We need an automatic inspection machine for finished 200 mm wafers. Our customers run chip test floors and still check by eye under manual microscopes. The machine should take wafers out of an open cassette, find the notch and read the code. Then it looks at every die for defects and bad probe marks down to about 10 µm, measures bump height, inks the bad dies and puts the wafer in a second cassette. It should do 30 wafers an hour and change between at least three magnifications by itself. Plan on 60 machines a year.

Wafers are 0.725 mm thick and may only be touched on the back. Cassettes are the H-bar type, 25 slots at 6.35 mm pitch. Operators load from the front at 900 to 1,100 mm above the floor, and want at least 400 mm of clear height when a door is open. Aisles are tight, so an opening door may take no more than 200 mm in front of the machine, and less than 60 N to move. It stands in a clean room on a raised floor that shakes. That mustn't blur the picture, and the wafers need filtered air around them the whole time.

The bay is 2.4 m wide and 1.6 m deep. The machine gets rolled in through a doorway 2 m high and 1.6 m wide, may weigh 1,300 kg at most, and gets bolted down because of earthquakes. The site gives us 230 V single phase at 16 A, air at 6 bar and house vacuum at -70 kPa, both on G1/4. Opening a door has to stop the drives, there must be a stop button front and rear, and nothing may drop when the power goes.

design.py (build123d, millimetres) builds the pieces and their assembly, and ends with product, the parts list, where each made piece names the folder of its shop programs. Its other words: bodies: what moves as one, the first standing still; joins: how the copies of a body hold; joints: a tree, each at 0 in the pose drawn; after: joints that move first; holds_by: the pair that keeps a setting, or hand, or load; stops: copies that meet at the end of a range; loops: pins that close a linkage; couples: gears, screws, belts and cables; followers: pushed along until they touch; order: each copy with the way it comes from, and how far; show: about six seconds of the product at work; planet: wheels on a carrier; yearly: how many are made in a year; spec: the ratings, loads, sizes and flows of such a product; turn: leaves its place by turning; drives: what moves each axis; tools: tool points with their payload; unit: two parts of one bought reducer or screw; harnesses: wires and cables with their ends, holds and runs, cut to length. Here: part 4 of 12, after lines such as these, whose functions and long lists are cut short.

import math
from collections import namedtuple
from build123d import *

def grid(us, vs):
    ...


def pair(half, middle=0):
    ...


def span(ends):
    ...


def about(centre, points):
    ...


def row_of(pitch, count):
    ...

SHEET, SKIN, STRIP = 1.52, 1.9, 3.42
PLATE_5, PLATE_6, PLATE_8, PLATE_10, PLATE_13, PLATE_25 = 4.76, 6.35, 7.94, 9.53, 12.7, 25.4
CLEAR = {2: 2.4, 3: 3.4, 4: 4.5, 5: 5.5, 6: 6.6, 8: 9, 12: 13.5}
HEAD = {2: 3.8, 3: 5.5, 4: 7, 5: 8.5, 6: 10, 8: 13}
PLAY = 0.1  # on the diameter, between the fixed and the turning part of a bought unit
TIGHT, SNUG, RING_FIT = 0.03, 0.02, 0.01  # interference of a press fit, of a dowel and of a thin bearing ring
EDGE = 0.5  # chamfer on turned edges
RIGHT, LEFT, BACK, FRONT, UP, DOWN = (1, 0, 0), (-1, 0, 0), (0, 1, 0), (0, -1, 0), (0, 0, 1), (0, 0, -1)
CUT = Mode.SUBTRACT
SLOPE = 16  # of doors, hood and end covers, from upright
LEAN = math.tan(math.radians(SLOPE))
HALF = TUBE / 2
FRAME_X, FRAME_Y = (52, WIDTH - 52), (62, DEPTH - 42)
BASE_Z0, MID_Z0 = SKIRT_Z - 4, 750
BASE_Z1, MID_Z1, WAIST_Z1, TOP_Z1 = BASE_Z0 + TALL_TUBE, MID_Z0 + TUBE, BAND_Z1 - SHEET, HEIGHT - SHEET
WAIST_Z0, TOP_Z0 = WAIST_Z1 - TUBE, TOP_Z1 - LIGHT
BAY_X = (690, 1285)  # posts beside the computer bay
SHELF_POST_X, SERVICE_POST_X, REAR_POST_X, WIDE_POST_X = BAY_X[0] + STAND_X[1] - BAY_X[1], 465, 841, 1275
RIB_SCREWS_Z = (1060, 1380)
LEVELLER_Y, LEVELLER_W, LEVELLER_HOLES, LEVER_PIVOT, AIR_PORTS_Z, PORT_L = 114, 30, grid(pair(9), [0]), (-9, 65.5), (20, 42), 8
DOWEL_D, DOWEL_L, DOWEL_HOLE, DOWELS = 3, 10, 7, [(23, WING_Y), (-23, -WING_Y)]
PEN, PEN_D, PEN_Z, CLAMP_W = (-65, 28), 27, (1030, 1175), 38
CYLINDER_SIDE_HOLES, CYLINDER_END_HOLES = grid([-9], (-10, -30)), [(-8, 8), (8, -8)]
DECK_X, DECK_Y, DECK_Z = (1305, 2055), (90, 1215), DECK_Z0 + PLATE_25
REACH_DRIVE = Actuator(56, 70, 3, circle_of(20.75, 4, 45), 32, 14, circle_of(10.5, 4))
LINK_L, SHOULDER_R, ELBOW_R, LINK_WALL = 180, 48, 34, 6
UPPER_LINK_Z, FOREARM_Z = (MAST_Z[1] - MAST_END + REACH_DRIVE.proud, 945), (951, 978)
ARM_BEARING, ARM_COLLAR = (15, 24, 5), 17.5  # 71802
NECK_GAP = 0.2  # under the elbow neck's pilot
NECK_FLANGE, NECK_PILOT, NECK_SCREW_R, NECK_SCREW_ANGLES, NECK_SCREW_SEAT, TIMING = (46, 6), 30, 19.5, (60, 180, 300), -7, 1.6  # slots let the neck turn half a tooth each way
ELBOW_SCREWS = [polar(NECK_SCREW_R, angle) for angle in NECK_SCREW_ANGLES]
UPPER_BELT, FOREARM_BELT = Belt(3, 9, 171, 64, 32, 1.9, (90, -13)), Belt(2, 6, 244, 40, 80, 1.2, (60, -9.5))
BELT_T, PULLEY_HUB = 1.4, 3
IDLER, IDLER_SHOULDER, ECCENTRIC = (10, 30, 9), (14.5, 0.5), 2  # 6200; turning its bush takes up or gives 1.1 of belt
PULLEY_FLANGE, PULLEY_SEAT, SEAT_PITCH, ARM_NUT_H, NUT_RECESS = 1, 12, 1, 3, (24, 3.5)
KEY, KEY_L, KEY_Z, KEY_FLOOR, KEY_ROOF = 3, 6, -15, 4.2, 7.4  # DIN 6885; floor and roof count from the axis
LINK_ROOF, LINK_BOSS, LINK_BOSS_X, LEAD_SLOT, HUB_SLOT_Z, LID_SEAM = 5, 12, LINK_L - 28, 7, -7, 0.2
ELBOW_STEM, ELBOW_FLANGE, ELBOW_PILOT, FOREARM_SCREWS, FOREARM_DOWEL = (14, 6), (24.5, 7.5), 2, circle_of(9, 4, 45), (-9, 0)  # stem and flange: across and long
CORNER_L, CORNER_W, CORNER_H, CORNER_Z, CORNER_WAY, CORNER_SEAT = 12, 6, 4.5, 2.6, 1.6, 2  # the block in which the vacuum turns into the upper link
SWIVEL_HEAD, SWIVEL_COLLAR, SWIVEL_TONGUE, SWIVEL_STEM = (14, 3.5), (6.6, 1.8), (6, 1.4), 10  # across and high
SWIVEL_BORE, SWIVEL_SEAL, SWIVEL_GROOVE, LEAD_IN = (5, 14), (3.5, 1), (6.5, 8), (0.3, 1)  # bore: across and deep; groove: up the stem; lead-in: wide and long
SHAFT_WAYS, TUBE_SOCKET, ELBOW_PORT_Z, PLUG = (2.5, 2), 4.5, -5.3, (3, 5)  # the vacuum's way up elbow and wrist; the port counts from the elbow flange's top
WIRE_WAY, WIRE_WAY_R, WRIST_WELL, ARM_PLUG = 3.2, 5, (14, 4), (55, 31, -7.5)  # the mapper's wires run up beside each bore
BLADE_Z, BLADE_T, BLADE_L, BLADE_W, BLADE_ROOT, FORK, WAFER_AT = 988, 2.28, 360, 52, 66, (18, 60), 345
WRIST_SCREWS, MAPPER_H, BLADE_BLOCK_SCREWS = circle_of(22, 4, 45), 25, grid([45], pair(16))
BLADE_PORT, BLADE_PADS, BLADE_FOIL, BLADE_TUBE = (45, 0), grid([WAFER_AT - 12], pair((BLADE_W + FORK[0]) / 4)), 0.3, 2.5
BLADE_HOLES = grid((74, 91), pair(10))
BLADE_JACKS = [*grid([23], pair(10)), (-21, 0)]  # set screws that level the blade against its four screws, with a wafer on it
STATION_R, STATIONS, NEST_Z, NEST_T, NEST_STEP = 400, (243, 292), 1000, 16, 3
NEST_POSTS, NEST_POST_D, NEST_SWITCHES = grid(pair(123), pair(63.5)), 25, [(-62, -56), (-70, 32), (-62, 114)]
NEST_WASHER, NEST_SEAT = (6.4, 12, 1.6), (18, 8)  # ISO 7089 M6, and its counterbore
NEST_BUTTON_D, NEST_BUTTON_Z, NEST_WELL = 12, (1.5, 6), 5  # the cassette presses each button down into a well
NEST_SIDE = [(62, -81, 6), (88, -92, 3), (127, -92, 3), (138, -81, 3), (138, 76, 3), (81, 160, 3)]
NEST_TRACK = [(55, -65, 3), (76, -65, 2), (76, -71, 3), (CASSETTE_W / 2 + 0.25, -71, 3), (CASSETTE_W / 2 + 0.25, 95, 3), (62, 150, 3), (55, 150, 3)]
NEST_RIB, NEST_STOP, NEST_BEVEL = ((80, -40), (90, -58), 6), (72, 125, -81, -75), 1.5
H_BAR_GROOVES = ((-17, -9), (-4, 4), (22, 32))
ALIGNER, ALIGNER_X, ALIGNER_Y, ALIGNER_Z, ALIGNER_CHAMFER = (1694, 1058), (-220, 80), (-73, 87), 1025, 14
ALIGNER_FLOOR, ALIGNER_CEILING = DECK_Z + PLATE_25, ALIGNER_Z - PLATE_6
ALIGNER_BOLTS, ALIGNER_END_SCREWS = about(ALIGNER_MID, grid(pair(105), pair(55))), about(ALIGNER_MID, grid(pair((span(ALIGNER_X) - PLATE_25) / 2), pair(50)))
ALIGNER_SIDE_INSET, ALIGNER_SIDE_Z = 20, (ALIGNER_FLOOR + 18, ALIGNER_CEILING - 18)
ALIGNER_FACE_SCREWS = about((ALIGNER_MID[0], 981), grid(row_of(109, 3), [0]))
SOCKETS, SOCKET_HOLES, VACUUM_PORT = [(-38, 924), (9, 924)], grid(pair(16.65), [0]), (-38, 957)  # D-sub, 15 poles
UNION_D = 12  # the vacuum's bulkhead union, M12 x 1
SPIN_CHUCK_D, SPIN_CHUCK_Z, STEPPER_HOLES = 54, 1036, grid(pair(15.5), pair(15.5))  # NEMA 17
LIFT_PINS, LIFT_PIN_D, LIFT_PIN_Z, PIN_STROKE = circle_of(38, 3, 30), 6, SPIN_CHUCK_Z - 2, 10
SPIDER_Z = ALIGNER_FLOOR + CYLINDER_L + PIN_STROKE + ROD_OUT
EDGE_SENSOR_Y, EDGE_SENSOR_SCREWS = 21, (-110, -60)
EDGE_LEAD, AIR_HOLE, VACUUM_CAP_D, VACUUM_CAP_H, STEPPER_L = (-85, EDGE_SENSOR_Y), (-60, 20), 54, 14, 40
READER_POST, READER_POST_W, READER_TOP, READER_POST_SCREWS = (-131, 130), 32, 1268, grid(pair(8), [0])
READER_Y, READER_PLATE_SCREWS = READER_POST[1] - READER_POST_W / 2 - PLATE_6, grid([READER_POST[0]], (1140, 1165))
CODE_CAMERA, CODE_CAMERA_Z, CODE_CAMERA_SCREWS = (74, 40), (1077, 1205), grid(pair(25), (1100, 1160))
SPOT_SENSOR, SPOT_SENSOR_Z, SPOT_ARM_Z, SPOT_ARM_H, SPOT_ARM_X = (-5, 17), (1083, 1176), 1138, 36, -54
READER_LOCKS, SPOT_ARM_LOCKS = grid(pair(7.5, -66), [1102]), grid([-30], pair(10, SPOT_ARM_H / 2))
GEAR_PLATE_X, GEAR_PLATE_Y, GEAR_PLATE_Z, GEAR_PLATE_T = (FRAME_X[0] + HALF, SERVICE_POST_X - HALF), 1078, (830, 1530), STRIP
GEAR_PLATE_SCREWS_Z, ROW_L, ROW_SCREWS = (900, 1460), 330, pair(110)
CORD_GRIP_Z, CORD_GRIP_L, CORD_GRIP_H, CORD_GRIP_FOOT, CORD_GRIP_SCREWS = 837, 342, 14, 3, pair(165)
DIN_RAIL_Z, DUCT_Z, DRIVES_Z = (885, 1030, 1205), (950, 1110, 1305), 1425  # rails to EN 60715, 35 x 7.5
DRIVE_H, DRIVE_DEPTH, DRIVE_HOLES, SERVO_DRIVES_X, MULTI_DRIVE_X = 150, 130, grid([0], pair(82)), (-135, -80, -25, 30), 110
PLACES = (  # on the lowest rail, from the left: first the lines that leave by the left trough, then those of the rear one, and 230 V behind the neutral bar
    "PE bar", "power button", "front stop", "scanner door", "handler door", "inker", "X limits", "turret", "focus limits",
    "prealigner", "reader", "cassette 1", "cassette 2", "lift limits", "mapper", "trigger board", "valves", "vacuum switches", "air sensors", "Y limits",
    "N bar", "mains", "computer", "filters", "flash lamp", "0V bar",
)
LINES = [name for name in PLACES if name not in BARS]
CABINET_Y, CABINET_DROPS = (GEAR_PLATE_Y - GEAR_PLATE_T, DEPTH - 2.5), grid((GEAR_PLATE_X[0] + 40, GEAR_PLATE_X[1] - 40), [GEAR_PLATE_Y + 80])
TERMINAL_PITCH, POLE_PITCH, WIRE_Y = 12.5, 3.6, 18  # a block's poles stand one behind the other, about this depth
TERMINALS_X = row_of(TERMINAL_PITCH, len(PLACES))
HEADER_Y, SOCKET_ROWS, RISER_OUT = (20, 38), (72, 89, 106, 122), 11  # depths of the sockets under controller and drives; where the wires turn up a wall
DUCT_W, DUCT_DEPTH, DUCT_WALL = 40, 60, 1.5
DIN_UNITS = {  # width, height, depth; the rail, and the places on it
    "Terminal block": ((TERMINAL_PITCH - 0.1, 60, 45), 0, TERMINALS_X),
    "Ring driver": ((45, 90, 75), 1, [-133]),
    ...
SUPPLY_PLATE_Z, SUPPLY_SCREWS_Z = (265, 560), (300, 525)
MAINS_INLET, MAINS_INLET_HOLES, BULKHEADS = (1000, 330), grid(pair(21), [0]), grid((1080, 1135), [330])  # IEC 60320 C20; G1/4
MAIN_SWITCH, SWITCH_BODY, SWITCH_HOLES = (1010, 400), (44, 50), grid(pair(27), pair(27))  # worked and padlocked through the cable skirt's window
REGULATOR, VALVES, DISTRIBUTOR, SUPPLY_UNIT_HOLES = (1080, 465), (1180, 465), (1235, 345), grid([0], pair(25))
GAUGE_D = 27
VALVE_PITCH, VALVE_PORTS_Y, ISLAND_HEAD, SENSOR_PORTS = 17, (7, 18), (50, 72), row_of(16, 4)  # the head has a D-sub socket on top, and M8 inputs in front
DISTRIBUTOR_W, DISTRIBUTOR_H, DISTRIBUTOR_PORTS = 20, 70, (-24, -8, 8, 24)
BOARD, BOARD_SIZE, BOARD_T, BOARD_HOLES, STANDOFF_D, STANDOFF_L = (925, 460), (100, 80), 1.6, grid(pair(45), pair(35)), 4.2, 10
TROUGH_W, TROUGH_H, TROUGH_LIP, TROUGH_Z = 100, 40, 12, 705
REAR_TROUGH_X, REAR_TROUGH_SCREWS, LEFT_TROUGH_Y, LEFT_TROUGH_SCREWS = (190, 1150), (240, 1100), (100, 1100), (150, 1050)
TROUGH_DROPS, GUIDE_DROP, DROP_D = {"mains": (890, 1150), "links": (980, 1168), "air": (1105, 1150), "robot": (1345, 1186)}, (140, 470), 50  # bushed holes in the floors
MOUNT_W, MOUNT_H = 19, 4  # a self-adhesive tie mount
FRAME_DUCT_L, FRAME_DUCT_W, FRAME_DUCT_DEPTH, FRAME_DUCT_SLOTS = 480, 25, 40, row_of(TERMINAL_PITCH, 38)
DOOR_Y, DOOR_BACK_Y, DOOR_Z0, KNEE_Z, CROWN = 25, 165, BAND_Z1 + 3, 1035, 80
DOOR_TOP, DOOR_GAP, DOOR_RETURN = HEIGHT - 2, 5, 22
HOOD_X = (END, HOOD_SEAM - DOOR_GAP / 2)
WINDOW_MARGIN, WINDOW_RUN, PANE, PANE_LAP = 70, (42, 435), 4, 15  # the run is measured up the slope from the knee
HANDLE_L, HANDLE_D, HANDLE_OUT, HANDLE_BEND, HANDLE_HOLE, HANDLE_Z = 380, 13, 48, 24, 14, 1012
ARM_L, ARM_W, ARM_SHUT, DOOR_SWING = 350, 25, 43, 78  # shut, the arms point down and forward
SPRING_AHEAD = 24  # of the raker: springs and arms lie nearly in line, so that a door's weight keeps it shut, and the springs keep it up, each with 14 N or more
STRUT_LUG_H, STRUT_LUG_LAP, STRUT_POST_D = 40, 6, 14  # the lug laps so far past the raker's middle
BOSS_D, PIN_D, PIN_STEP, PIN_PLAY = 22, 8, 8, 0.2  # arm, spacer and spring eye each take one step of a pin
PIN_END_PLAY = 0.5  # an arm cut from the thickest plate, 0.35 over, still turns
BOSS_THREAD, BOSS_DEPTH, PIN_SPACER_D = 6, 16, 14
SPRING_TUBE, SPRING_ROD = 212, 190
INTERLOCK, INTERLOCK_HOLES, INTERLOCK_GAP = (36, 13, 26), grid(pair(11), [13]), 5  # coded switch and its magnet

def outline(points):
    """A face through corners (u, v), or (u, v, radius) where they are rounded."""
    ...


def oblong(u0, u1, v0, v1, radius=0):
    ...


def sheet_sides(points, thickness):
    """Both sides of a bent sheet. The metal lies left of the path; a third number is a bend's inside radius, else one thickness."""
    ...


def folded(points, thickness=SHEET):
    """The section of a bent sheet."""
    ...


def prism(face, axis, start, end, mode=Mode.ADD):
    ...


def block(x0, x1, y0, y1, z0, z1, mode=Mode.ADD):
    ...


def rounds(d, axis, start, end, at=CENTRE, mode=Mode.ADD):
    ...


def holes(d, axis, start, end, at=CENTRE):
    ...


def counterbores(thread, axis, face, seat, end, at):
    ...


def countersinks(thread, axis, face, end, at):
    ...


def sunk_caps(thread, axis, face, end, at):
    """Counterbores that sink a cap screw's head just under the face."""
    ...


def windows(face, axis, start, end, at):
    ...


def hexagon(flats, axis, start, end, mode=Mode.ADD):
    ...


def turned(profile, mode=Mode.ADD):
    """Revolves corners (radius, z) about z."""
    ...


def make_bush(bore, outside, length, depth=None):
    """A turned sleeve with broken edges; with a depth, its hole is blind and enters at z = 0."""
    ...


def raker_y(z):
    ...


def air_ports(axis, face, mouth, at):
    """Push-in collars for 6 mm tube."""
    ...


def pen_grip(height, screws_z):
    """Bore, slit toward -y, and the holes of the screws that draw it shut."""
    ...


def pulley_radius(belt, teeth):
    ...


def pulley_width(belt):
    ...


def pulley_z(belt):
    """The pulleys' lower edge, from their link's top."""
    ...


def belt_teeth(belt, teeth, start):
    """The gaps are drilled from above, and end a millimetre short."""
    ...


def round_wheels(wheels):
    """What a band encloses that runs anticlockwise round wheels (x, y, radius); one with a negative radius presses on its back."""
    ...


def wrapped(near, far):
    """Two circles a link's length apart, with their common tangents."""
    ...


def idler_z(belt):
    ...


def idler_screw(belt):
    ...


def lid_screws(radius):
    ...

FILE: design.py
def link_shell(radius, height, belt):
    """Open below; z from its top. The roof is thick at the far end."""
    room, boss = wrapped(radius - LINK_WALL, ELBOW_R - LINK_WALL), idler_z(belt) + IDLER[2] + IDLER_SHOULDER[1]
    with BuildSketch(mode=Mode.PRIVATE) as hollow:
        add(room)
        split(bisect_by=Plane.YZ.offset(LINK_BOSS_X), keep=Keep.BOTTOM)
        fillet(hollow.vertices().group_by(Axis.X)[-1], 7)
    prism(wrapped(radius, ELBOW_R), "z", -height, 0)
    prism(room, "z", -height, -LINK_BOSS, CUT)
    prism(hollow.sketch, "z", -LINK_BOSS, -LINK_ROOF, CUT)
    rounds(17, "z", boss, 0, idler_screw(belt))
    holes(3, "z", boss, boss + 10, idler_screw(belt))
    holes(ARM_BEARING[1] - 2, "z", -LINK_BOSS, 0, [(LINK_L, 0)])
    holes(3, "z", -height, 8 - height, lid_screws(radius))


def timing_slots(wide, start, end):
    for angle in NECK_SCREW_ANGLES:
        prism(Pos(LINK_L, 0) * Rot(0, 0, angle) * oblong(*pair(wide / 2, NECK_SCREW_R), *pair(wide / 2 + TIMING), wide / 2), "z", start, end, CUT)


def make_upper_link():
    """The elbow neck is piloted in its far end, and is turned in the slots until the blade points along its line."""
    height = span(UPPER_LINK_Z)
    with BuildPart() as link:
        link_shell(SHOULDER_R, height, UPPER_BELT)
        rounds(REACH_DRIVE.output_d, "z", -height, 0)
        sunk_caps(4, "z", 0, -height, REACH_DRIVE.output_holes)
        prism(Rot(0, 0, 45) * oblong(-LEAD_SLOT / 2, 25, *pair(LEAD_SLOT / 2), LEAD_SLOT / 2), "z", -height, HUB_SLOT_Z, CUT)  # tube and lead leave the hub
        holes(NECK_PILOT, "z", -2 * ARM_BEARING[2], 0, [(LINK_L, 0)])
        timing_slots(CLEAR[3], -LINK_BOSS, 0)
        timing_slots(HEAD[3] + 1, -LINK_BOSS, NECK_SCREW_SEAT)
    return link.part


def make_forearm():
    """Piloted, dowelled and screwed on the elbow shaft's flange."""
    pilot = -LINK_ROOF - ELBOW_PILOT
    with BuildPart() as link:
        link_shell(ELBOW_R, span(FOREARM_Z), FOREARM_BELT)
        holes(ARM_BEARING[1] - RING_FIT, "z", -2 * ARM_BEARING[2], 0, [(LINK_L, 0)])
        rounds(32, "z", pilot, 0)
        holes(ELBOW_FLANGE[0], "z", pilot, -LINK_ROOF)
        countersinks(3, "z", 0, -LINK_ROOF, FOREARM_SCREWS)
        holes(DOWEL_D + SNUG, "z", -LINK_ROOF, 0, [FOREARM_DOWEL])
    return link.part


def make_idler_bush():
    """Carries the idler off its screw's axis. With the lid off, a pin key in the small hole turns it until the belt is tight."""
    journal, wide, shoulder, top = (IDLER[0] + RING_FIT) / 2, IDLER[2], IDLER_SHOULDER[0] / 2, IDLER[2] + IDLER_SHOULDER[1]
    with BuildPart() as bush:
        turned([(0, 0), (journal - 0.2, 0), (journal, 0.2), (journal, wide), (shoulder, wide), (shoulder, top), (0, top)])
        holes(CLEAR[3], "z", 0, top, [(ECCENTRIC, 0)])
        holes(2, "z", 0, top, [(-2.5, 0)])
    return bush.part


def make_corner_block():
    """The tube from the mast is bonded in it at z = 0, on the shoulder's axis, and the upper link's tube in its tail."""
    half = CORNER_W / 2
    with BuildPart() as corner:
        prism(outline([(-half, -half, half), (CORNER_L, -half), (CORNER_L, half), (-half, half, half)]), "z", 0, CORNER_H)
        holes(BLADE_TUBE + PLAY, "z", 0, CORNER_SEAT)
        holes(CORNER_WAY + 0.4, "z", 0, CORNER_H - 1.5)
        holes(CORNER_WAY, "x", 0, CORNER_L, [(0, CORNER_Z)])
        holes(BLADE_TUBE, "x", CORNER_L / 2, CORNER_L, [(0, CORNER_Z)])
    return corner.part


SWIVEL_PORT_Z, SWIVEL_ROOT = 1.4, SWIVEL_HEAD[1] + SWIVEL_COLLAR[1]  # the mapper's wires pass over the head


def make_swivel():
    """Rotary vacuum joint. Its stem runs in the shaft's reamed bore, which alone centres it; the lid keeps it in, and holds its tongue loosely against turning."""
    (rim, collar, stem, root), head = (size / 2 for size in (SWIVEL_HEAD[0], SWIVEL_COLLAR[0], SWIVEL_BORE[0] - PLAY / 2, SWIVEL_SEAL[0])), SWIVEL_HEAD[1]
    (low, high, tip), (tongue, under) = (SWIVEL_ROOT + z for z in (*SWIVEL_GROOVE, SWIVEL_STEM)), SWIVEL_TONGUE
    with BuildPart() as swivel:
        turned([(0, -under), (rim, -under), (rim, head), (collar, head), (collar, SWIVEL_ROOT), (stem, SWIVEL_ROOT), (stem, low), (root, low), (root, high), (stem, high),
                (stem, tip - EDGE), (stem - EDGE, tip), (0, tip)])
        for side in (-1, 1):
            block(*pair(rim), side * tongue / 2, side * rim, -under, 0, CUT)
        holes(CORNER_WAY, "z", SWIVEL_PORT_Z - 1, tip)
        holes(CORNER_WAY + 0.2, "x", -1.5, rim, [(0, SWIVEL_PORT_Z)])
        holes(BLADE_TUBE, "x", rim - TUBE_SOCKET, rim, [(0, SWIVEL_PORT_Z)])
    return swivel.part


def make_link_lid(radius, neck):
    """One of two like halves, which come off the assembled arm sideways; the forearm's screws are reached with the arm stretched."""
    with BuildPart() as lid:
        prism(wrapped(radius, ELBOW_R), "z", -SHEET, 0)
        holes(round(neck) + 3, "z", -SHEET, 0)
        holes(CLEAR[3], "z", -SHEET, 0, lid_screws(radius))
        prism(oblong(*pair(SWIVEL_HEAD[0] / 2 + 0.5, LINK_L), *pair(SWIVEL_TONGUE[0] / 2 + 0.5), 1), "z", -SHEET, 0, CUT)
        split(bisect_by=Plane.XZ.offset(-LID_SEAM / 2), keep=Keep.BOTTOM)
    return lid.part


UPPER_LID, FOREARM_LID = (SHOULDER_R, 2 * pulley_radius(UPPER_BELT, UPPER_BELT.near)), (ELBOW_R, NECK_FLANGE[0])


def make_pulley(belt):
    """Keyed to its shaft; the nut in its recess preloads the bearings."""
    top = pulley_width(belt) + PULLEY_HUB
    with BuildPart() as pulley:
        belt_teeth(belt, belt.far, 0)
        rounds(round(2 * pulley_radius(belt, belt.far)) + 3, "z", -PULLEY_FLANGE, 0)
        rounds(ARM_COLLAR, "z", pulley_width(belt), top)
        holes(PULLEY_SEAT + SNUG, "z", -PULLEY_FLANGE, top)
        block(0, KEY_ROOF, *pair(KEY / 2), -PULLEY_FLANGE, top, CUT)
        holes(NUT_RECESS[0], "z", -PULLEY_FLANGE, NUT_RECESS[1] - PULLEY_FLANGE)
    return pulley.part


def key_face():
    return oblong(*pair(KEY / 2), *pair(KEY_L / 2, KEY_Z), KEY / 2)


def make_key():
    with BuildPart() as key:
        prism(key_face(), "x", KEY_FLOOR, KEY_FLOOR + KEY)
    return key.part


def nut_z(belt):
    return pulley_z(belt) - PULLEY_FLANGE + NUT_RECESS[1]


def arm_shaft(belt, above):
    """The swivel's bore enters its lower end; z from the top of its bearings, and the corners of what stands above them."""
    end, seat, journal, step, bore = nut_z(belt) - ARM_NUT_H, PULLEY_SEAT / 2, ARM_BEARING[0] / 2, 0.5 - 2 * ARM_BEARING[2], SWIVEL_BORE[0] / 2
    turned([(0, end + SWIVEL_BORE[1]), (bore, end + SWIVEL_BORE[1]), (bore, end + LEAD_IN[1]), (bore + LEAD_IN[0], end), (seat - EDGE, end), (seat, end + EDGE), (seat, step),
            (journal - EDGE, step), (journal, step + EDGE), (journal, 0), (ARM_COLLAR / 2, 0), *above, (0, above[-1][1])])
    prism(key_face(), "x", KEY_FLOOR, seat, CUT)


def make_elbow_neck():
    """Houses the elbow's bearings, and is the fixed pulley round which the forearm's belt walks."""
    neck, depth = FOREARM_Z[1] + pulley_z(FOREARM_BELT) - UPPER_LINK_Z[1], 2 * ARM_BEARING[2] - NECK_GAP
    with BuildPart() as pulley:
        rounds(NECK_PILOT - SNUG, "z", -depth, 0)
        rounds(NECK_FLANGE[0], "z", 0, NECK_FLANGE[1])
        rounds(2 * pulley_radius(FOREARM_BELT, FOREARM_BELT.near), "z", 0, neck)
        belt_teeth(FOREARM_BELT, FOREARM_BELT.near, neck)
        holes(ARM_BEARING[1] - RING_FIT, "z", -depth, 0)
        holes(19, "z", 0, neck + pulley_width(FOREARM_BELT))
        holes(3, "z", 0, NECK_FLANGE[1], ELBOW_SCREWS)
    return pulley.part


def make_elbow_shaft():
    """Its flange passes through the forearm's belt. The vacuum rises through it to a socket in the flange's rim, under a set screw in thread sealant; the wires lie in a groove."""
    top, rim, stem = FOREARM_Z[1] - UPPER_LINK_Z[1] - LINK_ROOF, (ELBOW_FLANGE[0] - PLAY / 2) / 2, ELBOW_STEM[0] / 2
    under, end = top - ELBOW_FLANGE[1], nut_z(UPPER_BELT) - ARM_NUT_H
    collar = under - ELBOW_STEM[1]
    with BuildPart() as shaft:
        arm_shaft(UPPER_BELT, [(ARM_COLLAR / 2, collar), (stem, collar), (stem, under), (rim, under), (rim, top - EDGE), (rim - EDGE, top)])
        holes(SHAFT_WAYS[0], "z", end, top)
        holes(PLUG[0], "z", top - PLUG[1], top)
        holes(CORNER_WAY, "x", 0, rim, [(0, top + ELBOW_PORT_Z)])
        holes(BLADE_TUBE, "x", rim - TUBE_SOCKET, rim, [(0, top + ELBOW_PORT_Z)])
        prism(oblong(*pair(WIRE_WAY / 2), end - WIRE_WAY, under + WIRE_WAY, WIRE_WAY / 2), "y", WIRE_WAY_R - WIRE_WAY / 2, rim, CUT)
        holes(3, "z", under, top, FOREARM_SCREWS)
        holes(DOWEL_D - SNUG, "z", under, top, [FOREARM_DOWEL])
    return shaft.part


def make_wrist_shaft():
    """The blade's tube is bonded in the floor of its well, where the wires come up too."""
    top, rim, end = BLADE_Z - FOREARM_Z[1], BLADE_ROOT / 2, nut_z(FOREARM_BELT) - ARM_NUT_H
    floor = top - WRIST_WELL[1]
    with BuildPart() as shaft:
        arm_shaft(FOREARM_BELT, [(ARM_COLLAR / 2, 1), (rim - EDGE, 1), (rim, 1 + EDGE), (rim, top - EDGE), (rim - EDGE, top)])
        holes(WRIST_WELL[0], "z", floor, top)
        holes(BLADE_TUBE, "z", floor - TUBE_SOCKET, floor)
        holes(SHAFT_WAYS[1], "z", end, floor)
        holes(WIRE_WAY, "z", end, floor, [(0, WIRE_WAY_R)])
        holes(3, "z", 1, top, WRIST_SCREWS)
    return shaft.part


def make_belt(belt):
    wheels = [(0, 0, pulley_radius(belt, belt.near)), (*belt.idler, -IDLER[1] / 2 - BELT_T), (LINK_L, 0, pulley_radius(belt, belt.far))]
    with BuildPart() as band:
        prism(round_wheels([(x, y, radius + BELT_T) for x, y, radius in wheels]), "z", 1, 1 + belt.wide)
        prism(round_wheels(wheels), "z", 0, pulley_width(belt), CUT)
    return band.part

def blade_way(half):
    """From the port along the blade, and forked to both pads."""
    (tip, tine), fork = BLADE_PADS[1], BLADE_L - FORK[1] - 15
    side = [(BLADE_PORT[0] - half, half, half), (fork - half, half, 3), (fork - half, tine + half, half + 3), (tip + half, tine + half, half), (tip + half, tine - half, half), (fork + half, tine - half, 3)]
    return outline([(x, -y, radius) for x, y, radius in side] + side[::-1])


def make_blade_cover():
    """Bonded over the vacuum channel, flush with the blade's underside."""
    with BuildPart() as foil:
        prism(blade_way(4.3), "z", 0, BLADE_FOIL)
    return foil.part


def blade_blank():
    gap, depth = FORK
    side = [(-25, BLADE_W / 2, 6), (10, BLADE_ROOT / 2, 20), (100, BLADE_ROOT / 2, 20), (130, BLADE_W / 2, 20), (BLADE_L, BLADE_W / 2, 8), (BLADE_L, gap / 2, 8), (BLADE_L - depth, gap / 2, gap / 2)]
    with BuildPart() as blank:
        prism(outline([(x, -y, radius) for x, y, radius in side] + side[::-1]), "z", 0, BLADE_T)
        holes(CLEAR[3], "z", 0, BLADE_T, WRIST_SCREWS + BLADE_BLOCK_SCREWS)
        holes(WRIST_WELL[0], "z", 0, BLADE_T)
        holes(8, "z", 0, BLADE_T, BLADE_HOLES)
    return blank.part


def make_blade():
    """Stainless under a carbon coat: a wafer bends it by 0.5 at the pads, and the jack screws take out the slope."""
    blank = blade_blank()
    with BuildPart() as blade:
        add(blank)
        holes(3, "z", 0, BLADE_T, BLADE_JACKS)
        windows(oblong(*pair(18), *pair(3), 3), "z", BLADE_T - 0.3, BLADE_T, BLADE_PADS)  # vacuum pads
        prism(blade_way(4.5), "z", 0, BLADE_FOIL, CUT)
        prism(blade_way(2), "z", 0, 1, CUT)
        holes(2, "z", 0, BLADE_T, [BLADE_PORT, *BLADE_PADS])
    return blade.part


def make_blade_block():
    """Turns the vacuum from its tube down into the blade."""
    with BuildPart() as manifold:
        prism(oblong(30, 58, *pair(BLADE_W / 2), 2), "z", 0, 20)
        holes(3, "z", 0, 9, BLADE_BLOCK_SCREWS)
        holes(BLADE_TUBE, "x", 30, BLADE_PORT[0], [(0, 3.5)])
        holes(3.2, "z", 0, 6, [BLADE_PORT])
        holes(6.2, "z", 0, 0.75, [BLADE_PORT])  # for an O-ring
    return manifold.part


def make_mapper():
    side = [(28, 26), (-8, 26), (-38, 43), (-62, 27)]
    with BuildPart() as head:
        prism(outline(side + [(x, -y) for x, y in side[::-1]]), "z", 0, MAPPER_H)
        chamfer(head.edges().group_by(Axis.Z)[-1], 2)
        holes(11, "x", -62, -59, grid((-16, 0, 16), [MAPPER_H / 2]))  # lenses
        rounds(3, "z", MAPPER_H, MAPPER_H + 1, grid([4], (-19, -14)))  # indicator lamps
        sunk_caps(3, "z", MAPPER_H, 0, WRIST_SCREWS)
        holes(CLEAR[3], "z", 0, MAPPER_H, BLADE_JACKS)
        block(-4, 28, *pair(4), 0, 6, CUT)  # way for its lead and the vacuum tube
    return head.part


# ---- Cassette plates ----
def make_cassette_plate():
    """The cassette's walls stand in two tracks and its H-bar in a cross groove; the bevels lead it in."""
    start, end, wide = NEST_RIB
    with BuildPart() as plate:
        prism(outline(NEST_SIDE + [(-x, y, radius) for x, y, radius in NEST_SIDE[::-1]]), "z", -NEST_T, 0)
        with BuildSketch() as tracks:
            add(outline(NEST_TRACK))
            SlotCenterPoint((Vector(start) + Vector(end)) / 2, end, wide, mode=CUT)
            mirror(about=Plane.YZ)
            for ends in H_BAR_GROOVES:
                add(oblong(*pair(NEST_TRACK[0][0] + 1), *ends))
        extrude(tracks.sketch, NEST_STEP, dir=DOWN, mode=CUT)
        chamfer(plate.edges().group_by(Axis.Z)[-1], NEST_BEVEL)
        with BuildSketch() as stops:
            add(oblong(*NEST_STOP, 2))
            mirror(about=Plane.YZ)
        extrude(stops.sketch, NEST_STEP, dir=UP)
        holes(CLEAR[6], "z", -NEST_T, 0, NEST_POSTS)
        holes(NEST_SEAT[0], "z", -NEST_SEAT[1], 0, NEST_POSTS)
        holes(8, "z", -NEST_T, -NEST_STEP, NEST_SWITCHES)
        holes(NEST_BUTTON_D + 0.5, "z", -NEST_STEP - NEST_WELL, -NEST_STEP, NEST_SWITCHES)
    return plate.part


def make_nest_post():
    length = NEST_Z - NEST_T - DECK_Z
    with BuildPart() as post:
        rounds(NEST_POST_D, "z", 0, length)
        holes(6, "z", 0, 16)
        holes(6, "z", length - 16, length)
    return post.part


def make_nest_switch():
    rim, (under, top) = NEST_BUTTON_D / 2, NEST_BUTTON_Z
    with BuildPart() as switch:
        turned([(0, -25), (4, -25), (4, -NEST_WELL), (2, -NEST_WELL), (2, under), (rim, under), (rim, top, 1), (0, top)])
    return switch.part


# ---- Prealigner and reader ----
def aligner_plan(margin=0):
    (left, right), (front, rear), cut = (ALIGNER_X[0] - margin, ALIGNER_X[1] + margin), (ALIGNER_Y[0] - margin, ALIGNER_Y[1] + margin), ALIGNER_CHAMFER
    return outline([(left + cut, front), (right - cut, front), (right, front + cut), (right, rear - cut), (right - cut, rear), (left + cut, rear), (left, rear - cut), (left, front + cut)])


def aligner_side_screws():
    return grid((ALIGNER_X[0] + ALIGNER_SIDE_INSET, ALIGNER_X[1] - ALIGNER_SIDE_INSET), ALIGNER_SIDE_Z)


def socket_screws():
    return [point for socket in SOCKETS for point in about(socket, SOCKET_HOLES)]


def make_aligner_base():
    with BuildPart() as base:
        prism(aligner_plan(2), "z", 0, PLATE_25)
        holes(6, "z", 0, 16, ALIGNER_BOLTS)
        holes(16, "z", 0, PLATE_25, [AIR_HOLE])
        counterbores(4, "z", 0, PLATE_25 - 13, PLATE_25, ALIGNER_END_SCREWS + CYLINDER_END_HOLES)
    return base.part


def make_aligner_end():
    """The right end; the left is the same, turned."""
    right, screws_at = ALIGNER_X[1], ALIGNER_END_SCREWS[2:]
    with BuildPart() as end:
        prism(aligner_plan(), "z", ALIGNER_FLOOR, ALIGNER_CEILING)
        block(ALIGNER_X[0], right - PLATE_25, *ALIGNER_Y, ALIGNER_FLOOR, ALIGNER_CEILING, CUT)
        holes(4, "z", ALIGNER_FLOOR, ALIGNER_FLOOR + 11, screws_at)
        holes(4, "z", ALIGNER_CEILING - 11, ALIGNER_CEILING, screws_at)
        for y, way in zip(ALIGNER_Y, (1, -1)):
            holes(3, "y", y, y + 8 * way, aligner_side_screws()[2:])
    return end.part


def make_aligner_side(front):
    with BuildPart() as side:
        block(ALIGNER_X[0] + ALIGNER_CHAMFER, ALIGNER_X[1] - ALIGNER_CHAMFER, 0, SHEET, ALIGNER_FLOOR + 0.3, ALIGNER_CEILING - 0.3)
        holes(CLEAR[3], "y", 0, SHEET, aligner_side_screws())
        if front:
            windows(oblong(*pair(14), *pair(5)), "y", 0, SHEET, SOCKETS)
            holes(3, "y", 0, SHEET, socket_screws() + ALIGNER_FACE_SCREWS)
            holes(UNION_D + 0.5, "y", 0, SHEET, [VACUUM_PORT])
    return side.part


def make_aligner_top():
    with BuildPart() as top:
        prism(aligner_plan(3), "z", -PLATE_6, 0)
        prism(oblong(-205, -45, *pair(2), 2), "z", -PLATE_6, 0, CUT)
        holes(22, "z", -PLATE_6, 0)
        holes(LIFT_PIN_D, "z", -PLATE_6, 0, LIFT_PINS)
        holes(CLEAR[4], "z", -PLATE_6, 0, [*grid(EDGE_SENSOR_SCREWS, [EDGE_SENSOR_Y]), EDGE_LEAD])
        countersinks(3, "z", 0, -PLATE_6, STEPPER_HOLES)
        countersinks(4, "z", 0, -PLATE_6, ALIGNER_END_SCREWS)
    return top.part


def make_socket():
    with BuildPart() as socket:
        prism(oblong(*pair(19.6), *pair(6.25), 1), "y", -1, 0)
        prism(outline([(-11.5, -4, 2), (11.5, -4, 2), (13, 4, 2), (-13, 4, 2)]), "y", -7, 6)
        holes(CLEAR[3], "y", -1, 0, SOCKET_HOLES)
    return socket.part


def make_tube_fitting():
    """Bulkhead union: a push-in socket on each side of the panel."""
    with BuildPart() as fitting:
        rounds(UNION_D, "y", 0, 12)
        hexagon(14, "y", -10, 0)
        rounds(9, "y", -13, 15)
        holes(2.4, "y", -13, 15)
        for mouth, floor in ((-13, -1), (15, 3)):
            holes(4, "y", mouth, floor)
    return fitting.part


def make_stepper():
    with BuildPart() as case:
        block(*pair(21.15), *pair(21.15), -STEPPER_L, 0)
        chamfer(case.edges().filter_by(Axis.Z), 4)
        rounds(22 - PLAY / 2, "z", 0, 2)
        holes(8 + PLAY, "z", -STEPPER_L, 2)
        holes(3, "z", -4.5, 0, STEPPER_HOLES)
        holes(3, "z", -STEPPER_L, 7 - STEPPER_L, STEPPER_HOLES[::3])
    return case.part


def make_vacuum_cap():
    """Under the stepper, z from its top. The hollow shaft turns in its O-ring."""
    rim, low = VACUUM_CAP_D / 2, -VACUUM_CAP_H
    with BuildPart() as cap:
        turned([(2.5, low), (rim - EDGE, low), (rim, low + EDGE), (rim, -EDGE), (rim - EDGE, 0), (5.3, 0), (5.3, -2), (4.25, -2), (4.25, -7), (2.5, -7)])
        sunk_caps(3, "z", low, 0, STEPPER_HOLES[::3])
    return cap.part


def make_spin_chuck():
    radius, bore = SPIN_CHUCK_D / 2, (8 - TIGHT) / 2
    with BuildPart() as chuck:
        turned([(1.5, -0.3), (1.5, -3), (bore, -3), (bore, -14), (9, -14), (9, -6), (radius, -5), (radius, 0), (radius - 3, 0), (radius - 3, -0.3),
                (14, -0.3), (14, 0), (11, 0), (11, -0.3)])
        block(*pair(15), *pair(1), -0.3, 0, CUT)
    return chuck.part


def make_spider():
    with BuildPart() as spider:
        rounds(88, "z", 0, PLATE_6)
        holes(4, "z", 0, PLATE_6)
        holes(CLEAR[3], "z", 0, PLATE_6, LIFT_PINS)
    return spider.part


def make_lift_pin():
    length, radius = LIFT_PIN_Z - SPIDER_Z - PLATE_6, LIFT_PIN_D / 2 - PLAY
    with BuildPart() as pin:
        turned([(0, 0), (radius, 0), (radius, length, 2), (0, length)])
        holes(3, "z", 0, 9)
    return pin.part


def make_edge_sensor():
    """The wafer's rim runs through its throat."""
    with BuildPart() as sensor:
        block(-120, -44, *pair(9), 0, 33)
        block(-106, -44, *pair(9), 8, 22, CUT)
        holes(4, "z", 0, 7, grid(EDGE_SENSOR_SCREWS, [0]))
    return sensor.part


def make_reader_post():
    half = READER_POST_W / 2
    with BuildPart() as post:
        block(-half, half, -half, half, DECK_Z, READER_TOP)
        holes(6, "z", DECK_Z, DECK_Z + 16, READER_POST_SCREWS)
        holes(4, "y", -half, 0, [(0, READER_PLATE_SCREWS[0][1] + 25 * k) for k in range(-4, 5)])
    return post.part


def spot_arm_screws():
    return grid([SPOT_SENSOR[0] + SPOT_ARM_X], pair(10, SPOT_ARM_Z + SPOT_ARM_H / 2))


def make_reader_plate():
    left, right = READER_POST[0] - READER_POST_W / 2, CODE_CAMERA[0] / 2
    with BuildPart() as plate:
        prism(outline([(left, 1125, 3), (-105, 1125, 4), (-105, 1085, 3), (right, 1085, 3), (right, 1178, 3), (left, 1178, 3)]), "y", 0, PLATE_6)
        holes(CLEAR[4], "y", 0, PLATE_6, READER_PLATE_SCREWS + CODE_CAMERA_SCREWS + spot_arm_screws())
        holes(4, "y", 0, PLATE_6, READER_LOCKS)
        prism(oblong(-98, -44, 1118, 1126, 4), "y", 0, PLATE_6, CUT)
    return plate.part


def make_code_camera():
    wide, deep = CODE_CAMERA
    with BuildPart() as camera:
        prism(oblong(*pair(wide / 2), -deep, 0, 3), "z", *CODE_CAMERA_Z)
        block(*pair(wide / 2 - 8), 8 - deep, -8, CODE_CAMERA_Z[0], CODE_CAMERA_Z[0] + 2, CUT)  # window
        rounds(13, "z", CODE_CAMERA_Z[1], CODE_CAMERA_Z[1] + 16, grid(pair(27), [-deep / 2]))  # plugs
        holes(4, "y", -8, 0, CODE_CAMERA_SCREWS)
    return camera.part


def make_spot_arm():
    half, rear, (left, right) = CLAMP_W / 2, READER_Y - SPOT_SENSOR[1], pair(10, SPOT_ARM_X)
    with BuildPart() as arm:
        prism(outline([(-half, -30), (half, -30), (half, 22), (right, 22, 5), (right, rear), (left, rear), (left, 2), (-half, 2, 5)]), "z", 0, SPOT_ARM_H)
        pen_grip(SPOT_ARM_H, pair(10, SPOT_ARM_H / 2))
        holes(4, "y", rear - 10, rear, grid([SPOT_ARM_X], pair(10, SPOT_ARM_H / 2)))
        holes(4, "y", 2, 14, SPOT_ARM_LOCKS)
    return arm.part


# ---- Electrics and supplies ----
def gear_place(x, z):
    return (sum(GEAR_PLATE_X) / 2 + x, z)


def row_screws(levels):
    return [gear_place(x, z) for x, z in grid(ROW_SCREWS, levels)]


def cord_grip_screws():
    return [gear_place(x, CORD_GRIP_Z) for x in CORD_GRIP_SCREWS]


def drive_screws():
    return [point for x in (*SERVO_DRIVES_X, MULTI_DRIVE_X) for point in about(gear_place(x, DRIVES_Z), DRIVE_HOLES)]


def supply_unit_screws():
    return [point for unit in (REGULATOR, VALVES, DISTRIBUTOR) for point in about(unit, SUPPLY_UNIT_HOLES)]


def mains_screws():
    return about(MAINS_INLET, MAINS_INLET_HOLES) + about(MAIN_SWITCH, SWITCH_HOLES)


def make_gear_plate():
    (left, right), front, rear = GEAR_PLATE_X, GEAR_PLATE_Y - GEAR_PLATE_T, FRAME_Y[1] + 12
    with BuildPart() as plate:
        prism(folded([(left, rear), (left, front), (right, front), (right, rear)], GEAR_PLATE_T), "z", *GEAR_PLATE_Z)
        holes(CLEAR[5], "x", left, right, grid(FRAME_Y[1:], GEAR_PLATE_SCREWS_Z))
        holes(4, "y", front, GEAR_PLATE_Y, row_screws(DIN_RAIL_Z + DUCT_Z) + drive_screws() + cord_grip_screws())
    return plate.part


def make_cabinet_end(floor):
    """Lid and floor shut the electrics off from the wafer's air. The door's fans blow outward, and draw the room's air in through its vents."""
    with BuildPart() as end:
        prism(oblong(*GEAR_PLATE_X, *CABINET_Y, 2 * GEAR_PLATE_T), "z", 0, SHEET)
        if floor:
            prism(oblong(*pair(TERMINALS_X[-2] + 6, sum(GEAR_PLATE_X) / 2), *pair(6, GEAR_PLATE_Y + WIRE_Y), 6), "z", 0, SHEET, CUT)  # the cord grip covers it
            holes(DROP_D, "z", 0, SHEET, CABINET_DROPS)
    return end.part


def make_din_rail():
    side = [(0, 13.5), (6.5, 13.5), (6.5, 17.5), (7.5, 17.5), (7.5, 12.5), (1, 12.5)]
    with BuildPart() as rail:
        prism(outline(side + [(y, -z) for y, z in side[::-1]]), "x", *pair(ROW_L / 2))
        holes(CLEAR[4], "y", 0, 1, grid(ROW_SCREWS, [0]))
    return rail.part


def slotted_channel(length, wide, deep, slots):
    """Along x, with its back on y = 0."""
    block(*pair(length / 2), 0, deep, *pair(wide / 2))
    block(*pair(length / 2), DUCT_WALL, deep, *pair(wide / 2 - DUCT_WALL), CUT)
    windows(oblong(*pair(3), 14, deep), "z", *pair(wide / 2), grid(slots, [0]))


def make_wire_duct():
    with BuildPart() as duct:
        slotted_channel(ROW_L, DUCT_W, DUCT_DEPTH, TERMINALS_X)
        holes(CLEAR[4], "y", 0, DUCT_WALL, grid(ROW_SCREWS, [0]))
    return duct.part


def make_frame_duct():
    with BuildPart() as duct:
        slotted_channel(FRAME_DUCT_L, FRAME_DUCT_W, FRAME_DUCT_DEPTH, FRAME_DUCT_SLOTS)
    return duct.part


def make_cord_grip():
    """Takes each line's pull off its terminal block."""
    with BuildPart() as bar:
        block(*pair(CORD_GRIP_L / 2), 0, CORD_GRIP_FOOT, *pair(CORD_GRIP_H / 2))
        block(*pair(TERMINALS_X[-2] + 7), 0, WIRE_Y + 10, *pair(CORD_GRIP_H / 2))
        for line, x in zip(PLACES, TERMINALS_X):
            if line in LINES:
                holes(math.ceil(2 * across_bundle(GRIPPED[line])) / 2, "z", *pair(CORD_GRIP_H / 2), [(x, WIRE_Y)])
        holes(CLEAR[4], "y", 0, CORD_GRIP_FOOT, grid(CORD_GRIP_SCREWS, [0]))
    return bar.part


def make_duct_cover():
    with BuildPart() as cover:
        block(*pair(ROW_L / 2), DUCT_DEPTH - 5, DUCT_DEPTH + DUCT_WALL, *pair(DUCT_W / 2 + DUCT_WALL))
        block(*pair(ROW_L / 2), 0, DUCT_DEPTH, *pair(DUCT_W / 2), CUT)
    return cover.part


def make_din_unit(name):
    """Its clips catch behind the rail's lips."""
    wide, high, deep = DIN_UNITS[name][0]
    poles = 2 if name == "Terminal block" else round(wide / 18)
    with BuildPart() as unit:
        block(*pair(wide / 2), 4, 0.7 * deep, *pair(high / 2))
        block(*pair(wide / 2), 4, deep, *pair(high / 2 - 18))
        block(*pair(wide / 2), 4, 6.5, *pair(16.9), CUT)
        block(*pair(wide / 2), 6.5, 7.5, *pair(17.5), CUT)
        holes(4.5, "y", 0.7 * deep - 3, 0.7 * deep, grid([wide * ((k + 0.5) / poles - 0.5) for k in range(poles)], pair(high / 2 - 8)))  # terminal screws
        if "breaker" in name:
            block(*pair(wide / 2 - 3), deep, deep + 8, 2, 9)  # toggle
    return unit.part


def make_main_switch():
    wide, deep = SWITCH_BODY
    with BuildPart() as switch:
        prism(oblong(*pair(32), *pair(32), 4), "y", 0, 3)
        block(*pair(wide / 2), -deep, 0, *pair(wide / 2))
        holes(CLEAR[3], "y", 0, 3, SWITCH_HOLES)
    return switch.part


def make_switch_handle():
    with BuildPart() as handle:
        rounds(36, "y", 3, 7)
        block(*pair(4), 7, 23, *pair(18))
        holes(6, "x", *pair(4), [(15, 9)])  # for a padlock
    return handle.part


def make_drive(wide):
    with BuildPart() as drive:
        block(*pair(wide / 2), 0, DRIVE_DEPTH, *pair(DRIVE_H / 2))
        block(*pair(wide / 2), 0, 3, *pair(DRIVE_H / 2 + 13))
        holes(CLEAR[4], "y", 0, 3, DRIVE_HOLES)
        windows(oblong(*pair(wide / 2 - 12), *pair(15)), "y", DRIVE_DEPTH - 6, DRIVE_DEPTH, grid([0], (-45, 0, 45)))  # sockets
        windows(oblong(*pair(wide / 2 - 8), *pair(4)), "z", -DRIVE_H / 2, 1 - DRIVE_H / 2, grid([0], SOCKET_ROWS))
    return drive.part


def make_supply_plate():
    with BuildPart() as plate:
        prism(oblong(REAR_POST_X - 14, BAY_X[1] + 14, *SUPPLY_PLATE_Z, 4), "y", 0, GEAR_PLATE_T)
        holes(CLEAR[5], "y", 0, GEAR_PLATE_T, grid((REAR_POST_X, BAY_X[1]), SUPPLY_SCREWS_Z))
        windows(oblong(*pair(15.2), *pair(11.7)), "y", 0, GEAR_PLATE_T, [MAINS_INLET])
        windows(oblong(*pair(SWITCH_BODY[0] / 2 + 0.5), *pair(SWITCH_BODY[0] / 2 + 0.5), 1), "y", 0, GEAR_PLATE_T, [MAIN_SWITCH])
        holes(3, "y", 0, GEAR_PLATE_T, mains_screws())
        holes(20.5, "y", 0, GEAR_PLATE_T, BULKHEADS)
        holes(GAUGE_D + 2, "y", 0, GEAR_PLATE_T, [REGULATOR])
        holes(CLEAR[4], "y", 0, GEAR_PLATE_T, supply_unit_screws())
        holes(STANDOFF_D, "y", 0, GEAR_PLATE_T, about(BOARD, BOARD_HOLES))
    return plate.part


def make_mains_inlet():
    with BuildPart() as inlet:
        prism(oblong(*pair(26.5), *pair(17), 4), "y", 0, 3)
        block(*pair(15), -22, 0, *pair(11.5))
        prism(oblong(*pair(13.5), *pair(10), 3), "y", -17, 3, CUT)
        for x, z in ((-6.5, -4), (6.5, -4), (0, 4)):
            block(*pair(2.5, x), -17, -1, *pair(1, z))
        holes(CLEAR[3], "y", 0, 3, MAINS_INLET_HOLES)
    return inlet.part


def make_bulkhead():
    with BuildPart() as bulkhead:
        hexagon(24, "y", 0, 14)
        rounds(20, "y", -18, 0)
        holes(13.16, "y", 2, 14)
        holes(6, "y", -18, 2)
    return bulkhead.part


def make_regulator():
    with BuildPart() as regulator:
        block(*pair(20), -45, 0, *pair(32))
        rounds(34, "z", -105, 65, [(0, -24)])  # bowl and knob
        rounds(GAUGE_D, "y", 0, 15)  # the gauge looks out through the supply plate
        block(*pair(14), -57, -45, *pair(14))  # pressure switch
        holes(4, "y", -9, 0, SUPPLY_UNIT_HOLES)
    return regulator.part


def make_valve_island():
    with BuildPart() as island:
        block(*pair(50), -25, 0, *pair(38))
        for k in range(-2, 3):
            block(*pair(7.5, VALVE_PITCH * k), -58, -25, *pair(36))
        block(*ISLAND_HEAD, -58, 0, *pair(38))
        holes(8, "y", -58, -52, grid([sum(ISLAND_HEAD) / 2], SENSOR_PORTS))
        holes(4, "z", 30, 38, grid(row_of(VALVE_PITCH, 5), [-VALVE_PORTS_Y[0]]) + grid(row_of(VALVE_PITCH, 5)[:2], [-VALVE_PORTS_Y[1]]))
        holes(4, "y", -9, 0, SUPPLY_UNIT_HOLES)
    return island.part


def make_air_distributor():
    with BuildPart() as manifold:
        block(*pair(DISTRIBUTOR_W / 2), -DISTRIBUTOR_W, 0, *pair(DISTRIBUTOR_H / 2))
        air_ports("y", -DISTRIBUTOR_W, -DISTRIBUTOR_W - PORT_L, grid([0], DISTRIBUTOR_PORTS))
        air_ports("z", DISTRIBUTOR_H / 2, DISTRIBUTOR_H / 2 + PORT_L, [(0, -DISTRIBUTOR_W / 2)])
        holes(4, "y", -7, 0, SUPPLY_UNIT_HOLES)
    return manifold.part


def make_trigger_board():
    """Counts the X and Y encoders, and fires flash and camera at the places that the computer sends."""
    with BuildPart() as board:
        prism(oblong(*pair(BOARD_SIZE[0] / 2), *pair(BOARD_SIZE[1] / 2)), "z", 0, BOARD_T)
        holes(3.2, "z", 0, BOARD_T, BOARD_HOLES)
    return board.part


def make_trough(ends, screw_places, drops):
    """Along x; its tall wall lies on y = 0, against a mid rail, and the low one has a lip that cables pass over."""
    top = TROUGH_Z + TROUGH_H
    with BuildPart() as trough:
        prism(folded([(-TROUGH_W - TROUGH_LIP, top), (-TROUGH_W, top), (-TROUGH_W, TROUGH_Z), (0, TROUGH_Z), (0, MID_Z1 - 8)]), "x", *ends)
        holes(CLEAR[5], "y", -SHEET, 0, grid(screw_places, [MID_Z0 + HALF]))
        holes(DROP_D, "z", TROUGH_Z, TROUGH_Z + SHEET, drops)
    return trough.part


def make_rear_trough(ends, screw_places):
    return make_trough(ends, screw_places, [(x, y - FRAME_Y[1] + HALF) for x, y in TROUGH_DROPS.values() if ends[0] < x < ends[1]])


def make_left_trough():
    return make_trough(LEFT_TROUGH_Y, LEFT_TROUGH_SCREWS, [(GUIDE_DROP[1], FRAME_X[0] + HALF - GUIDE_DROP[0])])


def make_grommet(hole, panel):
    """z from the panel's underside."""
    radius = hole / 2
    with BuildPart() as grommet:
        turned([(radius - 2, -1.5, 1), (radius + 0.7, -1.5), (radius + 0.7, 0), (radius, 0), (radius, panel), (radius + 3, panel), (radius + 3, panel + 1.5, 1), (radius - 2, panel + 1.5, 1)])
    return grommet.part


def make_tie_mount():
    """Sticks on z = 0; the bundle runs along x."""
    with BuildPart() as pad:
        prism(oblong(*pair(MOUNT_W / 2), *pair(MOUNT_W / 2), 2), "z", 0, 1.2)
        block(*pair(5.5), *pair(3), 0, MOUNT_H)
        block(*pair(2.75), *pair(3), 1.2, MOUNT_H - 1.2, CUT)
    return pad.part


# ---- Hood and doors: x from the left side, y and z as in the machine ----
def front_y(z):
    return DOOR_Y + (z - KNEE_Z) * LEAN


def back_y(z):
    """The seam between the doors and the end covers."""
    return DOOR_BACK_Y + (z - DOOR_Z0) * LEAN


def door_path():
    return [(back_y(DOOR_TOP), DOOR_TOP), (front_y(DOOR_TOP), DOOR_TOP, CROWN - SKIN), (DOOR_Y, KNEE_Z), (DOOR_Y, DOOR_Z0), (DOOR_Y + DOOR_RETURN, DOOR_Z0)]


def door_face():
    """The sloping face: x across, y up the slope, z outward."""
    return Pos(0, DOOR_Y, KNEE_Z) * Rot(90 - SLOPE, 0, 0)


def make_hood_skin():
    with BuildPart() as skin:
        prism(folded(door_path(), SKIN), "x", 0, span(HOOD_X))
    return skin.part

def make_door_skin(width):
    with BuildPart() as skin:
        prism(folded(door_path(), SKIN), "x", 0, width)
        extrude(door_face() * oblong(WINDOW_MARGIN, width - WINDOW_MARGIN, *WINDOW_RUN, 3), 2 * SKIN, both=True, mode=CUT)
        holes(CLEAR[5], "y", DOOR_Y, DOOR_Y + SKIN, grid(pair(HANDLE_L / 2, width / 2), [HANDLE_Z]))
    return skin.part


def make_cheek():
    with BuildPart() as cheek:
        prism(outline(sheet_sides(door_path(), SKIN)[1] + [(DOOR_Y + DOOR_RETURN, DOOR_Z0), (DOOR_BACK_Y, DOOR_Z0)]), "x", 0, PLATE_5)
    return cheek.part


def make_hood_rib():
    """Reaches back to a raker, which carries the hood by it."""
    low, high = DOOR_Z0 + SKIN, TOP_Z0 - 70
    with BuildPart() as rib:
        prism(outline(sheet_sides(door_path(), SKIN)[1][:-1] + [(raker_y(low) + 12, low, 3), (raker_y(high) + 12, high, 3), (back_y(DOOR_TOP), high, 6)]), "x", 0, PLATE_5)
        holes(CLEAR[5], "x", 0, PLATE_5, [(raker_y(z), z) for z in RIB_SCREWS_Z])
    return rib.part


def make_pane(width):
    with BuildPart() as pane:
        prism(oblong(WINDOW_MARGIN - PANE_LAP, width - WINDOW_MARGIN + PANE_LAP, WINDOW_RUN[0] - PANE_LAP, WINDOW_RUN[1] + PANE_LAP, 6), "z", 0, PANE)
    return pane.part


def make_handle():
    with BuildPart() as handle:
        with BuildLine():
            FilletPolyline((-HANDLE_L / 2, 0), (-HANDLE_L / 2, -HANDLE_OUT), (HANDLE_L / 2, -HANDLE_OUT), (HANDLE_L / 2, 0), radius=HANDLE_BEND)
        with BuildSketch(Plane.XZ):
            with Locations((-HANDLE_L / 2, 0)):
                Circle(HANDLE_D / 2)
        sweep()
        holes(5, "y", -HANDLE_HOLE, 0, grid(pair(HANDLE_L / 2), [0]))
    return handle.part


def make_boss(length, depth=None):
    """Welded on, and tapped for a pivot pin."""
    return make_bush(BOSS_THREAD, BOSS_D, length, depth)


def make_strut_lug():
    """Welded on a raker's side; y and z from the gas spring's pin."""
    root = [(SPRING_AHEAD + STRUT_LUG_LAP + z * LEAN, z, 3) for z in pair(STRUT_LUG_H / 2)]
    with BuildPart() as lug:
        prism(outline(root + [(-STRUT_POST_D, z, 10) for z in pair(-STRUT_POST_D)]), "x", *pair(PLATE_6 / 2))
        holes(STRUT_POST_D, "x", *pair(PLATE_6 / 2))
    return lug.part


def make_strut_post(boss):
    """Welded in its lug, it carries the gas spring's eye clear of the arms."""
    return make_bush(BOSS_THREAD, STRUT_POST_D - PLAY, boss + 2 * PIN_STEP, BOSS_DEPTH)


def make_pin_spacer():
    return make_bush(PIN_D + PIN_PLAY, PIN_SPACER_D, PIN_STEP)


def make_door_arm():
    with BuildPart() as arm:
        prism(oblong(-ARM_W / 2, ARM_L + ARM_W / 2, *pair(ARM_W / 2), ARM_W / 2), "z", *pair(PLATE_8 / 2))
        holes(PIN_D, "z", *pair(PLATE_8 / 2), grid((0, ARM_L), [0]))
    return arm.part


def make_pivot_pin(steps):
    shoulder = steps * PIN_STEP + PIN_END_PLAY
    with BuildPart() as pin:
        rounds(6, "z", -9, 0)
        rounds(PIN_D - 0.04, "z", 0, shoulder)
        hexagon(13, "z", shoulder, shoulder + 5)
    return pin.part


def make_spring_tube():
    with BuildPart() as body:
        rounds(16, "z", *pair(PIN_STEP / 2))
        block(0, 20, *pair(5), *pair(PIN_STEP / 2))
        rounds(18, "x", 20, SPRING_TUBE)
        holes(PIN_D + PLAY, "z", *pair(PIN_STEP / 2))
        holes(8 + PLAY, "x", 25, SPRING_TUBE)
    return body.part


def make_spring_rod():
    with BuildPart() as rod:
        rounds(16, "z", *pair(PIN_STEP / 2))
        block(-14, 0, *pair(5), *pair(PIN_STEP / 2 - 1))
        rounds(8, "x", -SPRING_ROD, -14)
        holes(PIN_D + PLAY, "z", *pair(PIN_STEP / 2))
    return rod.part


def make_door_rest():
    with BuildPart() as rest:
        turned([(0, -3), (4.2, -3), (5, 0), (0, 0)])
    return rest.part


def make_interlock():
    """Switch and magnet have one housing. It lies on y = 0, and its active face is z = 0."""
    wide, thick, high = INTERLOCK
    with BuildPart() as housing:
        prism(outline([(-wide / 2, 0), (wide / 2, 0), (wide / 2, high, 5), (-wide / 2, high, 5)]), "y", 0, thick)
        holes(CLEAR[4], "y", 0, thick, INTERLOCK_HOLES)
        holes(6, "y", 0, 1, INTERLOCK_HOLES)
    return housing.part


def make_magnet_pad():
    """Welded inside a door's cheek."""
    with BuildPart() as pad:
        prism(oblong(*pair(INTERLOCK[0] / 2), 3, INTERLOCK[2], 2), "y", -PLATE_8, 0)
        holes(4, "y", -PLATE_8, 0, INTERLOCK_HOLES)
    return pad.part
